**Background**
Gift shops along a lighthouse coast want a souvenir keychain that shows the region's two emblems, a lighthouse and a lobster. Visitors buy it from a card, put their house keys on it and carry it for years. They pull the keys out by the lighthouse. We make giftware and use outside shops for stamping, etching, injection moulding, die casting, laser cutting, printing, plating and enamelling, and catalogue suppliers for findings.

**Goals**
- The lighthouse is at least 50 mm tall and the lobster at least 25 mm long, and both can be seen whole when the product lies on its card.
- It feels like a metal keepsake: 25 to 40 g in all.
- Keys go on and come off without tools.
- The colours keep crisp edges and are not scraped off by keys.
- Later designs for other towns will keep one emblem and change the other, without new tooling for the one that stays.

**Constraints**
- 10,000 a year. Factory cost is to be under 1.50 US dollars, with tooling written off in the first year.
- No longer than 110 mm when it hangs straight down, and no rigid part wider than 35 mm.
- The emblems are no thicker than 3.5 mm, so that they lie flat in a pocket.
- It must take ordinary keys with holes of 4 mm and up.
- A normal tug is about 20 N. As proof, a 5 kg weight (49 N) hung from either emblem must open nothing and break nothing.
- It lives among keys and coins, is dropped, and gets damp and sweaty.

# The design

**What a pocket does to it**

The pull decides the strength. 49 N on either emblem runs through every ring between it and the keys, so each ring has to carry the whole load. Rubbing decides the face: whatever stands highest gets scratched, so the colour must not stand highest. The 3.5 mm limit rules out a tower in the round, which leaves flat plates with a picture on the front and a plain back.

**One plate or two**

A single plate could hold both emblems. It would need only one die. But every new pairing would then pay for a whole new die, and the brief wants to keep one emblem and change the other. So there are two separate charms, each with its own die. A shared two-cavity die would save shots, but it ties the pair together again.

**Who hangs from what**

A split ring takes the keys. One jump ring round it carries everything else.

The lighthouse hangs on a second jump ring, directly below. Pulled straight, the length is 27.5 mm to the split ring's lower inner edge, 5.2 mm inside each of two jump rings, and 60 mm from the top of the eyelet's hole to the foot: 98 mm. Putting the lighthouse on the chain as well would add 20 mm and break the 110 mm limit.

The lobster needs reach. On one jump ring its eyelet gets only about 9 mm sideways from the top ring, barely past the gallery's half-width of 8.2 mm, and its claws crowd the lighthouse. Four curb links, each 5 mm long inside, add 20 mm. On the card the lobster then lies beside the top of the lighthouse, with its left claw about 5.5 mm clear of the gallery. Curb links are twisted, so the chain lies flat. When the keychain hangs, the lobster swings against the tower. Whether its edge scrapes the tower's enamel is open, and the wear test has to include it.

**Weight settles metal and thickness**

The two charms hold about 3,900 mm³. In zinc at 6.7 g/cm³ that is 26 g, and the rings and chain add 5 g: 31 g in all. At 2 mm thick the total falls to about 22 g, under the 25 g floor. Aluminium stays below 20 g even at 3.5 mm. So the charms are zinc, 3 mm thick.

**Casting for 10,000**

Milling this relief piece by piece cannot meet the cost aim. Blanking gives one thickness, and the eyelet would need further strikes to thin and round it. Die casting makes plate, eyelet and relief in one shot.

It asks for one flat parting. I put it in the middle of the edge, because the eyelets are rounded on both sides. The edges draft 2° each way from there, and the eyelets 5°. The lighthouse is gated on its base's lower edge and the lobster on its left claw. Both scars are polished off before copper and nickel plating, which keeps sweat from the zinc.

**Colour below the metal**

A printed face puts the ink on top, where the keys are. Instead, raised plated lines fence off cells 0.3 mm deep, and soft enamel is filled in by syringe and baked. The paint ends up below the lines, and the lines take the knocks of anything broad. A key's tip can still reach into a wide cell, such as the base's, 29.6 × 5.6 mm.

The lines are about 0.3 mm wide or more on top. The cell walls slope 20°, so a line is about 0.5 mm wide at its root. The cells start about 0.5 mm in from the outline, 0.7 mm on the base, and after draft and edge radius a land of about 0.3 mm or more remains. Under the cells there is 2.7 mm of metal.

**Eyelets**

Each charm has a cast eyelet of 5.8 mm with a 3 mm hole, which leaves 1.6 mm of play round a 1.4 mm wire. It is 2.4 mm thick and centred on the parting, so it lies 0.3 mm below the face, level with the cell floors, and the cells do not cut into it.

Taken as a ring, its crown sees 49 × 2.2 / π = 34 N·mm. Over a section modulus of about 0.53 mm³, after draft and rounding, that is 64 MPa, or about 85 MPa at the inside of the curve. Zinc yields at about 220 MPa.

**Rings that are only bent shut**

The jump rings and links are bought, with butted ends. Soldering them after assembly would put heat next to finished enamel. So the wire's strength has to keep them shut, and the worst case is a cut at the side, with the whole pull on the other side.

- **Jump ring, 8 mm outside, 1.4 mm wire:** 49 × 3.3 / 0.269 = 600 MPa in bending, plus 32 MPa in tension: about 630 MPa.
- **Link, 1.2 mm wire:** 49 × 1.9 / 0.170 = 550 MPa, plus 43 MPa: about 590 MPa.

Hard-drawn mild steel yields at about 700 MPa. The same jump ring in 1.2 mm wire would see about 980 MPa in bending and take a set. Fully yielded, the 1.4 mm ring opens at 700 × 1.4³ / 6 / 3.3 = 97 N.

The top jump ring is 5.2 mm inside. The split ring's section takes 2.5 mm of that and the lighthouse's ring 1.4 mm, with the first link beside it.

**The key ring**

A stock flat split ring, 30 mm outside and 25 mm inside, in nickel-plated spring steel. Its two turns together measure 2.5 × 2.44 mm with rounded corners and fit inside a 3.2 mm circle, so a 4 mm key hole passes. A fingernail lifts one end, and the key is slid round.

**Putting it together**

1. Cast, polish, plate, enamel and bake the charms, then inspect them.
2. Take a four-link length of chain.
3. Twist a jump ring open sideways, pass it through the lobster's eyelet and the last link, and twist it shut.
4. Close a second jump ring through the lighthouse's eyelet.
5. Hook that ring and the first link on the third jump ring, and close it round both turns of the split ring.
6. Check every cut, and pull-test samples at 49 N.

**Check against the brief**

- **Emblem sizes:** met. The lighthouse is 61 mm tall with its eyelet and 56 mm without; the lobster is 30 mm long.
- **Both seen whole on the card:** met, about 5.5 mm apart.
- **Mass, 25 to 40 g:** met, 31 g.
- **Length, 110 mm:** met, 98 mm hanging straight. The lobster ends higher up.
- **Width, 35 mm:** met. The lighthouse's base is widest, at 31 mm.
- **Emblem thickness, 3.5 mm:** met, 3 mm.
- **Keys with 4 mm holes, no tools:** met by size. A very thick key fob can bend the split ring for good.
- **One emblem changed alone:** met, with separate dies.
- **49 N proof:** to be tested. The sums hold only for hard-drawn wire. At the inner fibre of the curve the stress is about 740 MPa in a jump ring and 715 MPa in a link, so a trace of yielding is possible. A soft lot at 500 MPa would take a set, so each lot is pull-tested. The load that opens the split ring is not worked out, so it is also to be tested.
- **Normal tug, 20 N:** met in wire and eyelets. The wire sees at most 740 × 20 / 49 = 302 MPa, under half its yield, and an eyelet 85 × 20 / 49 = 35 MPa. Repeated pulls at 20 N have to cover the years of use and the split ring.
- **Colour wear, drops and sweat:** to be tested. If the enamel gets marked, it needs a clear epoxy coat, for which the thickness limit leaves 0.5 mm.
- **Cost under 1.50 dollars:** not costed. Two small dies, plain backs and stock findings help, but quotes for every part and process, with the dies spread over 10,000 pieces, have to show it before release.

Three weak spots remain. The eyelet wall is only 1.4 mm at the parting, and draft and rounding narrow it to a slim crown at the faces, with little to spare for polishing. The enamel borders round the lobster's feeler tips are only about 0.35 mm wide and will be slow to fill. Ejectors, vents and overflows are still for the toolmaker to place.

design.py (build123d, millimetres) builds the pieces and their assembly, and ends with product, the parts list, where each made piece names the folder of its shop programs. Its other words: bodies: what moves as one, the first standing still; joins: how the copies of a body hold; joints: a tree, each at 0 in the pose drawn; order: each copy with the way it comes from, and how far; show: about six seconds of the product at work; stands: false if it is held, hung or bolted down; in_place: wound, tied or threaded where it sits; yearly: how many are made in a year; spec: the ratings, loads, sizes and flows of such a product.

FILE: design.py
"""Souvenir keychain: a lighthouse and a lobster, die-cast in zinc, on a curb chain and a flat split ring."""
import math

from build123d import *


# Both charms: the face has sunk enamel cells between raised lines; the back, on z = 0, is plain
THICK = 3
PARTING = THICK / 2  # the die parts in the middle of the edge
DRAFT = 2
CELL_DEPTH = 0.3
CELL_DRAFT = 20  # the flank of the die engraver's cutter
FLANK = CELL_DEPTH * math.tan(math.radians(CELL_DRAFT))
EDGE_R = 0.15
LINE = 0.3
RIM = 0.5  # from the outline to the cells; draft and edge radius leave a land as wide as a line
EYE_D, EYE_HOLE, EYE_R = 5.8, 3, 0.6
EYE_THICK, EYE_DRAFT = 2.4, 5
WEB_R = 0.4  # where the eyelet runs into its web

# Lighthouse, its outline symmetric about x = 0, its foot on y = 0
BASE_W, BASE_H, BASE_RIM = 31, 7, 0.7
TOWER_FOOT_W, TOWER_TOP_W = 22, 14.2
GALLERY_W, GALLERY_FOOT, GALLERY_TOP = 16.4, 42.5, 48.6
ARCH_R = 50  # the gallery's lines are arcs of one radius; heights are taken on the axis
TOWER_CELL_TOP = 43.1
DECK_FOOT, DECK_TOP = 43.6, 44.3
ROOM_W, ROOM_FOOT, ROOM_TOP = 8.4, 44.7, 48.2
RAIL_CELL, RAIL_COLUMNS, RAIL_ROWS, RAIL_PITCH, RAIL_Y = (1.4, 0.85), (5.3, 7), 3, 1.2, 46.4
LANTERN_W, EAVES_W, EAVES_FOOT, EAVES_TOP = 9.4, 10, 51.7, 52.7
PEAK_W, PEAK = 2.2, 56
PANES = [(0.25, 2.35), (2.85, 4.2)]  # from x, to x
PANE_TOP, PANE_ARCH_R = 52.8, 16
ROOF_CELLS = [[(0.2, 53.2), (2.3, 53.1), (0.2, 55.8)], [(2.8, 53), (4.3, 52.6), (0.5, 55.9)]]
WINDOWS = [(-4.5, 26.2), (5.5, 19.9)]
WINDOW, WINDOW_PANE, WINDOW_PITCH, WINDOW_GRID = (3.6, 5.3), (1.3, 0.9), (1.65, 1.25), (2, 4)
CORNER_R, CELL_R = 0.3, 0.2
EYE_Y = 58.5
LIGHTHOUSE_WEB = [(-1.5, -4), (1.5, -4), (1.5, 0), (-1.5, 0)]  # from the centre of the eyelet down into the roof
MASONRY = [  # centre lines of the raised joints: the courses, then the uprights
    [(-7.1, 40.5), (-6.2, 40.6), (-5.4, 40.3), (-4.3, 40.3), (-3.3, 40.1)],
    [(-5.8, 38.2), (-4.6, 38.2), (-3.5, 38.4), (-1.8, 38.1), (-0.1, 38.3), (1.6, 38.6), (2.9, 38.3)],
    [(-0.9, 36.6), (0.7, 36.7), (3.3, 36.5), (5.2, 36.8), (7.5, 36.4)],
    [(-7.8, 33.9), (-6.3, 33.9), (-4.7, 34.3), (-3.5, 34.6), (-1.3, 34.2), (1, 34.5), (2.5, 34.3), (5.1, 34.6)],
    [(-1.6, 32.6), (-0.7, 32.9), (1.4, 32.3), (3.8, 32.6), (4.8, 32.4)],
    [(3, 29.8), (4, 29.9), (5, 30)],
    [(-0.6, 28.1), (0.5, 28.3), (2, 27.9), (3.3, 27.6), (5.1, 27.9), (6.3, 27.7)],
    [(3.5, 26.4), (4.4, 26.1), (5.7, 26.2), (6.8, 26.5), (8.6, 26.4)],
    [(-1.9, 24.8), (-1.1, 24.6), (0.5, 24.7), (1.8, 24.7), (2.9, 24.9), (4, 24.7)],
    [(-7.5, 21.4), (-6.5, 21.6), (-4.4, 21.2), (-1.6, 21.2), (1.4, 21.4)],
    [(-3.9, 18.9), (-2, 18.9), (-0.4, 18.8)],
    [(-9.7, 16.8), (-8.6, 16.8), (-7.4, 16.5), (-4.6, 16.2), (-1.9, 16.2), (-0.4, 16.5), (1.1, 16.2)],
    [(-0.9, 15.2), (0.6, 15), (3.3, 15.1), (5.4, 14.6), (6.7, 14.7), (7.8, 14.7)],
    [(-7.6, 11.4), (-6.3, 11.3), (-4.2, 11.6), (-2.5, 11.9), (-0.1, 11.4), (2.1, 11.2), (4.5, 12), (6, 11.6)],
    [(-5.4, 9.4), (-3.7, 9.1), (-1.4, 9.4), (0.3, 9.2)],
    [(-5.4, 40.3), (-5.7, 39.4)], [(2.3, 41.2), (2.6, 40), (2.5, 39.4)], [(3, 37.5), (3.2, 36.5)],
    [(-3.3, 36.8), (-3.5, 35.8), (-3.5, 34.6)], [(-5.2, 32.8), (-5.4, 31.7), (-5.4, 30.5)],
    [(2.7, 30.9), (3, 29.8), (2.6, 27.8)], [(5.8, 26.2), (5.9, 24)], [(0.7, 26.9), (0.6, 25.9), (0.6, 24.7)],
    [(-4, 21.2), (-3.9, 19.1), (-3.9, 17.6)], [(2.8, 15.1), (3.1, 13.8), (3, 13)], [(6.7, 15.9), (6.7, 14.7)],
    [(2.1, 11.2), (2.4, 10), (2.3, 8.6)],
]

# Lobster, about the centre of its eyelet
LOBSTER_WEB = [(-1.5, -4), (4, -4), (4, 2.2), (0, 2.2), (-1.5, 0)]  # fills the hollow between eyelet, back and left arm
LOBSTER_OUTLINE = [  # corners as x, y, radius
    (2.2, -2.1, 0.6), (2.9, 3.7, 8), (5.7, 7.3, 12), (7.6, 9.3, 1.7),  # back
    (11.2, 7.5, 1), (11.5, 6.6, 0.7), (14.5, 5.1, 5.5), (15, 1.1, 0.4),  # tail
    (16.8, -0.2, 1), (16.2, -1.3, 0.8), (15.7, -2.1, 0.4), (16.8, -3.5, 0.8), (16.1, -4.9, 0.9),  # legs
    (12.7, -3.9, 0.4), (14, -6.6, 12), (14.6, -11, 12), (13.7, -15.5, 4.3), (8.6, -17.3, 3.5),  # right claw
    (5.5, -21, 2.7), (1.9, -21.1, 0.9), (4.8, -17.1, 0.7), (3.5, -13.6, 0.9),  # right prong and notch
    (1.7, -16.9, 4.5), (1.4, -20.3, 1.2), (-1.3, -20.3, 1.3), (-1.3, -15.4, 1.5),  # left prong
    (-3.5, -11.9, 8), (-2.5, -3.4, 4),  # left claw
]
SHELL_LINES = [
    # tail segments and fan
    [(6.5, 7.7), (8, 7.5), (9.1, 6.8), (9.7, 5.9)],
    [(5.3, 6.3), (7.2, 6.5), (8.4, 6.1), (9.3, 5.3)],
    [(4.2, 4.8), (5.9, 5.2), (7.6, 5.3), (9.2, 5.1)],
    [(11.2, 6.5), (9.8, 6), (9.2, 5), (8.9, 2.8), (8.7, 0.3), (8.3, -0.9), (7.7, -1.5)],
    [(9.7, 7.9), (10, 6.4), (10, 4.9), (9.9, 3.5)],
    [(10.1, 6.2), (10.9, 4.8), (11.1, 3.1)],
    [(11.1, 6.4), (11.7, 4.9), (12.3, 3.7), (12.5, 2.8)],
    [(9, 3.9), (9.7, 3.7), (10.2, 3.2), (11, 3.1), (11.7, 2.7), (12.5, 2.8), (13.4, 2.6), (14.5, 2.8)],
    # head shield
    [(2.4, -2), (3.2, -1.7), (3.5, -0.5), (3.8, 1.2), (5.4, 2), (7.1, 1.1), (7.7, -1), (7.6, -2.7), (7.3, -4.3), (6.3, -5.5), (5.1, -5.4)],
    [(2.5, -2), (2.6, -3.5), (2.9, -4.7), (3, -5.8)],
    # right arm, claw and finger
    [(8.3, -1), (9.6, -1.5), (10.8, -2), (11.2, -2.8)],
    [(7.5, -3.5), (8.1, -3.7), (8.6, -4.2)],
    [(12.9, -4.6), (11.9, -3.4), (10.9, -2.8), (9.8, -3.2), (8.5, -4.3), (7.6, -5.7), (7.4, -7.2), (8, -8.7)],
    [(8, -8.6), (8.8, -9), (9.6, -10.2), (9.9, -11.5), (9.5, -14.3), (9.2, -16), (8.5, -17.1)],
    [(8.2, -8.8), (7.1, -10.2), (6.1, -11.8), (5.4, -13.5), (5.6, -15.3)],
    [(5.7, -15.3), (6.7, -14.6), (7.4, -13.1), (8.6, -11.9), (9.8, -11)],
    # left arm, claw and finger
    [(-2.1, -4.9), (-1, -5.1), (-0.1, -5.7), (0.3, -7.3), (1.2, -9.2), (2.2, -10.6), (3.1, -12.6), (3, -13.5)],
    [(0, -5.7), (1, -4.9), (1.9, -4.4), (2.8, -4.3)],
    [(1, -2.7), (1.7, -3.3)],
    [(2.9, -13.4), (2, -12.7), (1.3, -12.2), (0.8, -11.6), (0.1, -11.5)],
    [(0.4, -7.7), (-0.5, -8.5), (-0.3, -10.1), (0.2, -11.9), (0.5, -13.3), (1, -14.8)],
    [(1.2, -12.1), (1, -12.8), (0.6, -13.5)],
    [(2.1, -12.8), (1.6, -13.8), (1.1, -15), (0.6, -15.8), (-0.3, -15.5), (-1.4, -14.8)],
]
LIMB_W = 0.5  # narrow cells, with a raised line all round
LIMBS = [
    [(3.4, -6.2), (2.8, -8), (2.2, -9.7)], [(4.9, -6), (5.5, -8.4), (6.1, -10.8)],  # feelers
    [(0.1, -16.2), (0.1, -18.8)], [(6.8, -15.1), (6.8, -16.5), (6.3, -17.8), (5.2, -19)],  # their tips
    [(9.3, 0.2), (10.3, 0.1), (11.1, -0.6), (11.9, -1.6), (13.4, -2.4), (14.7, -3.1)],  # legs
    [(11.4, 0.2), (12.8, 0.8)], [(12, -0.5), (13.8, -0.7)],
]
SNOUT = [(2.8, -4.9, 0.1), (3.7, -4.9, 0.2), (3.6, -3, 0.5), (4.9, -3.4, 0.7), (5.4, -5.9, 0.3), (4.7, -6.7, 0.2), (3.6, -6.7, 0.2), (3, -6, 0.2)]

# Stock jump rings 8 x 1.4, and four links of stock 1.2 mm curb chain; the ends of each are butted
PROOF_PULL = 49  # newtons, on either charm
WIRE_STEEL = "hard-drawn mild steel wire, nickel plated"  # about 700 MPa yield; ring and link see a nominal 630 and 590 at the proof pull
CUT = 0.1  # gap between the ends
JUMP_D, JUMP_WIRE = 8, 1.4
LINK_WIRE = 1.2
LINK_TIP, LINK_SHOULDER, LINK_SIDE = 4.1, 1.5, 1.9  # corners of the hexagon that the link's centre line is rounded from
LINK_TWIST = 0.7  # the shoulders stand so far above and below the link's plane
LINK_END_R, LINK_SIDE_R = 1.6, 2.4

# Flat split key ring, stock size 30 x 25; both turns together pass a key's 4 mm hole
RING_D, RING_WIRE, RING_R = 30, 2.5, 0.35
RING_TURN = 1.2  # thickness of one turn
RING_GAP = 0.04
RING_STEP = 30  # arc over which the wire steps from one turn to the other
RING_END = 2  # arc between each wire end and the step

PLACES = {
    "split ring": Location((-8.2, 77.8, 2.3), (0, -9, -53)),
    "top jump ring": Location((-1.2, 65.3, 4.4), (-19, 44, 60)),
    "lighthouse jump ring": Location((0.1, 61, 5.7), (24, -70, 210)),
    "lighthouse": Location((0, 0, 0), (3, 0, 0)),
    "link 1": Location((1.8, 65.2, 2.8), (118, -2, 48)),
    "link 2": Location((4.9, 64.5, 2.4), (-23, 23, 6)),
    "link 3": Location((8.7, 63.8, 1.6), (-9, 5, -12)),
    "link 4": Location((12.5, 62.4, 2), (-3, -12, -19)),
    "lobster jump ring": Location((15.5, 59.9, 4.2), (83, -58, 270)),
    "lobster": Location((16.9, 57.9, 1.5), (4, 0, 0)),
}
BEARS_AT = {  # where each ring lies against the one that carries it
    "lighthouse jump ring": Pos(-0.4, 62.7, 3.6),
    "link 1": Pos(0.9, 66.7, 1.4),
    "link 2": Pos(3.7, 66, 2.1),
    "link 3": Pos(6.1, 65.5, 1.3),
    "link 4": Pos(10.1, 61.9, 1.7),
    "lobster jump ring": Pos(14.6, 62.4, 2.1),
}


def band(points, top, floor):
    """A round-ended band along a curve through the points, as wide as given at the charm's face and at the cells' floor."""
    centre = Edge.make_spline([Vector(p) for p in points])
    steps = [k / (2 * len(points)) for k in range(2 * len(points) + 1)]
    with BuildPart(mode=Mode.PRIVATE) as strip:
        for z, half in ((THICK - CELL_DEPTH, floor / 2), (THICK, top / 2)):
            with BuildSketch(Plane.XY.offset(z)):
                with BuildLine():
                    left, right = (Spline([centre @ t + (centre % t).rotate(Axis.Z, side) * half for t in steps]) for side in (90, -90))
                    for t, way in ((0, -half), (1, half)):
                        ThreePointArc(left @ t, centre @ t + (centre % t) * way, right @ t)
                make_face()
        loft(ruled=True)
    return strip.part


def sunk(cell, ridges=()):
    """The room of one cell, with sloping walls, less the raised lines (points, width) that cross it."""
    with BuildPart(mode=Mode.PRIVATE) as room:
        with BuildSketch(Plane.XY.offset(THICK)):
            add(cell)
        extrude(amount=-CELL_DEPTH)
        draft(room.faces().filter_by(Plane.XY, reverse=True), Plane.XY.offset(THICK), -CELL_DRAFT)
        if ridges:
            add([band(points, width, width + 2 * FLANK) for points, width in ridges], mode=Mode.SUBTRACT)
    return room.part


def drafted(outline, thick, angle, edge_r):
    """A round-edged slab about the parting, drafted both ways from it."""
    parting = Plane.XY.offset(PARTING)
    with BuildPart(mode=Mode.PRIVATE) as slab:
        with BuildSketch(parting):
            add(outline)
        extrude(amount=thick / 2)
        draft(slab.faces().filter_by(Plane.XY, reverse=True), parting, angle)
        fillet(slab.edges().group_by(Axis.Z)[-1], edge_r)
        mirror(about=parting)
    return slab.part


def eyelet(web):
    """A charm's eyelet, about the origin, in one with the web that ties it to the plate."""
    with BuildSketch(mode=Mode.PRIVATE) as lug:
        Circle(EYE_D / 2)
        Polygon(*web, align=None)
        fillet(lug.vertices(), WEB_R)
        Circle(EYE_HOLE / 2, mode=Mode.SUBTRACT)
    return drafted(lug.sketch, EYE_THICK, EYE_DRAFT, EYE_R)


def sag(x):
    """How far the gallery's arches have dropped at x."""
    return ARCH_R - math.sqrt(ARCH_R**2 - x**2)


def arched_cell(left, right, foot, top, top_r=ARCH_R):
    """A cell with upright sides between two arches."""
    with BuildSketch(mode=Mode.PRIVATE) as cell:
        with Locations(((left + right) / 2, foot)):
            Rectangle(right - left, top_r)
        with Locations((0, top - top_r)):
            Circle(top_r, mode=Mode.INTERSECT)
        with Locations((0, foot - ARCH_R)):
            Circle(ARCH_R, mode=Mode.SUBTRACT)
        fillet(cell.vertices(), CELL_R)
    return cell.sketch


def tower_cell():
    """The tower's wall, with the window frames left standing."""
    foot, top = TOWER_FOOT_W / 2 - RIM, TOWER_TOP_W / 2 - RIM
    with BuildSketch(mode=Mode.PRIVATE) as wall:
        with BuildLine():
            crown = RadiusArc((-top, TOWER_CELL_TOP - sag(top)), (top, TOWER_CELL_TOP - sag(top)), ARCH_R)
            Polyline(crown @ 0, (-foot, BASE_H), (foot, BASE_H), crown @ 1)
        make_face()
        fillet(wall.vertices(), CORNER_R)
        with Locations(*WINDOWS):
            RectangleRounded(*WINDOW, CORNER_R, mode=Mode.SUBTRACT)
    return wall.sketch


def make_lighthouse():
    with BuildSketch() as outline:
        with BuildLine():
            rail = RadiusArc(*[(w / 2, GALLERY_TOP - sag(w / 2)) for w in (LANTERN_W, GALLERY_W)], ARCH_R)
            Polyline((0, 0), (BASE_W / 2, 0), (BASE_W / 2, BASE_H), (TOWER_FOOT_W / 2, BASE_H),
                     (TOWER_TOP_W / 2, GALLERY_FOOT), (GALLERY_W / 2, GALLERY_FOOT), rail @ 1)
            Polyline(rail @ 0, (LANTERN_W / 2, EAVES_FOOT), (EAVES_W / 2, EAVES_TOP), (PEAK_W / 2, PEAK), (0, PEAK))
            mirror(about=Plane.YZ)
        make_face()
        fillet(outline.vertices(), CORNER_R)
    with BuildSketch() as cells:
        # roof, lantern and railing, in pairs
        for corners in ROOF_CELLS:
            Polygon(*corners, align=None)
        fillet(cells.vertices(), CELL_R)
        for left, right in PANES:
            add(arched_cell(left, right, GALLERY_TOP, PANE_TOP, PANE_ARCH_R))
        for x in RAIL_COLUMNS:
            with Locations((x, RAIL_Y - sag(x))), GridLocations(0, RAIL_PITCH, 1, RAIL_ROWS):
                RectangleRounded(*RAIL_CELL, CORNER_R, rotation=-math.degrees(math.asin(x / ARCH_R)))
        mirror(about=Plane.YZ)
        # watch room, gallery deck, window panes and base
        add(arched_cell(-ROOM_W / 2, ROOM_W / 2, ROOM_FOOT, ROOM_TOP))
        add(arched_cell(RIM - GALLERY_W / 2, GALLERY_W / 2 - RIM, DECK_FOOT, DECK_TOP))
        with Locations(*WINDOWS), GridLocations(*WINDOW_PITCH, *WINDOW_GRID):
            RectangleRounded(*WINDOW_PANE, CORNER_R)
        with Locations((0, BASE_H / 2)):
            RectangleRounded(BASE_W - 2 * BASE_RIM, BASE_H - 2 * BASE_RIM, CELL_R)
    with BuildPart() as lighthouse:
        add(drafted(outline.sketch, THICK, DRAFT, EDGE_R))
        with Locations((0, EYE_Y)):
            add(eyelet(LIGHTHOUSE_WEB))
        add([sunk(cell) for cell in cells.faces()], mode=Mode.SUBTRACT)
        add(sunk(tower_cell(), [(joint, LINE) for joint in MASONRY]), mode=Mode.SUBTRACT)
    return lighthouse.part


def rounded_polygon(corners):
    """The face within corners that are given as x, y, radius."""
    with BuildSketch(mode=Mode.PRIVATE) as face:
        with BuildLine():
            FilletPolyline([c[:2] for c in corners], radius=[c[2] for c in corners], close=True)
        make_face()
    return face.sketch


def make_lobster():
    outline = rounded_polygon(LOBSTER_OUTLINE)
    with BuildSketch() as field:
        add(outline)
        offset(amount=-RIM)
        add(rounded_polygon(SNOUT), mode=Mode.SUBTRACT)
    ridges = [(line, LINE) for line in SHELL_LINES] + [(limb, LIMB_W + 2 * LINE) for limb in LIMBS]
    with BuildPart() as lobster:
        add(drafted(outline, THICK, DRAFT, EDGE_R))
        add(eyelet(LOBSTER_WEB))
        add(sunk(field.sketch, ridges), mode=Mode.SUBTRACT)
        add([band(limb, LIMB_W, LIMB_W - 2 * FLANK) for limb in LIMBS], mode=Mode.SUBTRACT)
    return lobster.part


def make_jump_ring():
    """One turn of round wire, with the cut on +x."""
    radius = (JUMP_D - JUMP_WIRE) / 2
    gap = math.degrees(CUT / radius)
    with BuildPart() as ring:
        with BuildSketch(Plane.XZ.rotated((0, 0, gap / 2))):
            with Locations((radius, 0)):
                Circle(JUMP_WIRE / 2)
        revolve(axis=Axis.Z, revolution_arc=360 - gap)
    return ring.part


def make_chain_link():
    """A curb link: an oval along x, its ends twisted against each other, with the cut on +y."""
    middle, shoulder = Vector(0, LINK_SIDE), Vector(LINK_SHOULDER, LINK_SIDE, -LINK_TWIST)
    half = [middle + (shoulder - middle).normalized() * CUT / 2, shoulder, Vector(LINK_TIP, 0), shoulder.rotate(Axis.X, 180)]
    with BuildPart() as link:
        with BuildLine():
            path = FilletPolyline(*half, *[p.rotate(Axis.Y, 180) for p in reversed(half)], radius=[LINK_SIDE_R, LINK_END_R, LINK_SIDE_R] * 2)
        with BuildSketch(Plane(path @ 0, z_dir=path % 0)):
            Circle(LINK_WIRE / 2)
        sweep()
    return link.part


def make_split_ring():
    """Two flat turns; the wire steps from the lower to the upper one at +x."""
    def section(angle, rise):
        with BuildSketch(Plane.XZ.rotated((0, 0, angle)), mode=Mode.PRIVATE) as wire:
            with Locations(((RING_D - RING_WIRE) / 2, RING_TURN / 2 + rise * (RING_TURN + RING_GAP))):
                RectangleRounded(RING_WIRE, RING_TURN, RING_R)
        return wire.sketch

    with BuildPart() as ring:
        for start, rise in ((RING_STEP / 2 + RING_END, 0), (RING_STEP / 2, 1)):
            revolve(section(start, rise), Axis.Z, 360 - RING_STEP - RING_END)
        loft([section((k / 6 - 0.5) * RING_STEP, (1 - math.cos(k / 6 * math.pi)) / 2) for k in range(7)])
    return ring.part


if __name__ == "__main__":
    jump_ring, chain_link = make_jump_ring(), make_chain_link()
    assembly = Compound(children=[
        PLACES["split ring"] * make_split_ring(),  # Split ring-1
        PLACES["top jump ring"] * jump_ring,  # Jump ring-1
        PLACES["lighthouse jump ring"] * jump_ring,  # Jump ring-2
        PLACES["lobster jump ring"] * jump_ring,  # Jump ring-3
        PLACES["link 1"] * chain_link,  # Chain link-1
        PLACES["link 2"] * chain_link,  # Chain link-2
        PLACES["link 3"] * chain_link,  # Chain link-3
        PLACES["link 4"] * chain_link,  # Chain link-4
        PLACES["lighthouse"] * make_lighthouse(),  # Lighthouse-1
        PLACES["lobster"] * make_lobster(),  # Lobster-1
    ])


def hangs(name, moves, on, pivot, kind="ball"):
    """One ring lying loosely in another; it turns about the pivot's z."""
    return {"name": name, "type": kind, "on": on, "moves": moves, "slack": True,
            "at": [round(c, 2) for c in pivot.position], "axis": [round(c, 4) for c in pivot.z_axis.direction]}


product = {
    "name": "Lighthouse and lobster keychain",
    "yearly": 10000,
    "pieces": {
        # the charms are nickel plated, with enamel of several colours in the cells only; each finish is the main colour
        "Lighthouse": {"folder": "lighthouse", "material": "zinc", "finish": "white paint"},
        "Lobster": {"folder": "lobster", "material": "zinc", "finish": "#c40a0a paint"},
        "Jump ring": {"bought": "open jump ring 8, wire 1.4", "material": WIRE_STEEL, "finish": "nickel", "grams": 0.25},
        "Chain link": {"bought": "curb chain, wire 1.2, links 7.4 x 5, cut to 4 links", "material": WIRE_STEEL, "finish": "nickel", "grams": 0.15},
        "Split ring": {"bought": "flat split key ring 30, inside 25, wire 2.5 x 1.2", "material": "spring steel, nickel plated", "finish": "nickel", "grams": 3.8},
    },
    "bodies": {
        "top jump ring": ["Jump ring-1"],
        "split ring": ["Split ring-1"],
        "lighthouse jump ring": ["Jump ring-2"],
        "lighthouse": ["Lighthouse-1"],
        **{f"link {n}": [f"Chain link-{n}"] for n in range(1, 5)},
        "lobster jump ring": ["Jump ring-3"],
        "lobster": ["Lobster-1"],
    },
    "joins": [],
    "joints": [
        # the split ring runs right round through its jump ring; it also swings in it, and its turns part for a key
        hangs("ring", "split ring", "top jump ring", PLACES["split ring"], "hinge"),
        # each of these swings until metal meets metal; it also slides along the other's wire
        hangs("lighthouse_ring", "lighthouse jump ring", "top jump ring", BEARS_AT["lighthouse jump ring"]),
        hangs("lighthouse", "lighthouse", "lighthouse jump ring", PLACES["lighthouse"] * Pos(0, EYE_Y, PARTING)),
        hangs("link1", "link 1", "top jump ring", BEARS_AT["link 1"]),
        *[hangs(f"link{n}", f"link {n}", f"link {n - 1}", BEARS_AT[f"link {n}"]) for n in (2, 3, 4)],
        hangs("lobster_ring", "lobster jump ring", "link 4", BEARS_AT["lobster jump ring"]),
        hangs("lobster", "lobster", "lobster jump ring", PLACES["lobster"] * Pos(0, 0, PARTING)),
    ],

    "order": [
        # the chain is bought ready linked: this group is its supplier's work
        {"group": "chain", "steps": [{"put": ["Chain link-1"]}, *[{"put": [f"Chain link-{n}"], "in_place": "opened"} for n in (2, 3, 4)]]},
        {"put": ["@chain"]},
        # each jump ring is twisted open, hooked in and twisted shut with pliers
        {"put": ["Lobster-1"], "from": [1, 0, 0], "travel": 20},
        {"put": ["Jump ring-3"], "in_place": "opened"},
        {"put": ["Lighthouse-1"], "from": [0, -1, 0], "travel": 20},
        {"put": ["Jump ring-2"], "in_place": "opened"},
        {"put": ["Split ring-1"], "from": [0, 1, 0], "travel": 20},
        {"put": ["Jump ring-1"], "in_place": "opened"},
    ],
    "show": [
        {"move": {"ring": 180}, "seconds": 1.5},
        {"move": {"lighthouse.turn": -25, "lobster.turn": -10, "link4.turn": -4}, "seconds": 1.3},
        {"move": {"lighthouse.turn": 20, "lobster.turn": 20, "link4.turn": 14, "lobster_ring.turn": 12}, "seconds": 1.7},
        {"move": {"ring": 360, "lighthouse.turn": 0, "lobster.turn": 0, "link4.turn": 0, "lobster_ring.turn": 0}, "seconds": 1.5},
    ],
    "stands": False,  # it is held or hung
    "spec": {"grams": 31, "loads": [{"on": "Lighthouse-1", "newtons": PROOF_PULL, "way": [0, -1, 0]},
                                    {"on": "Lobster-1", "newtons": PROOF_PULL, "way": [1, 0, 0]}]},
}
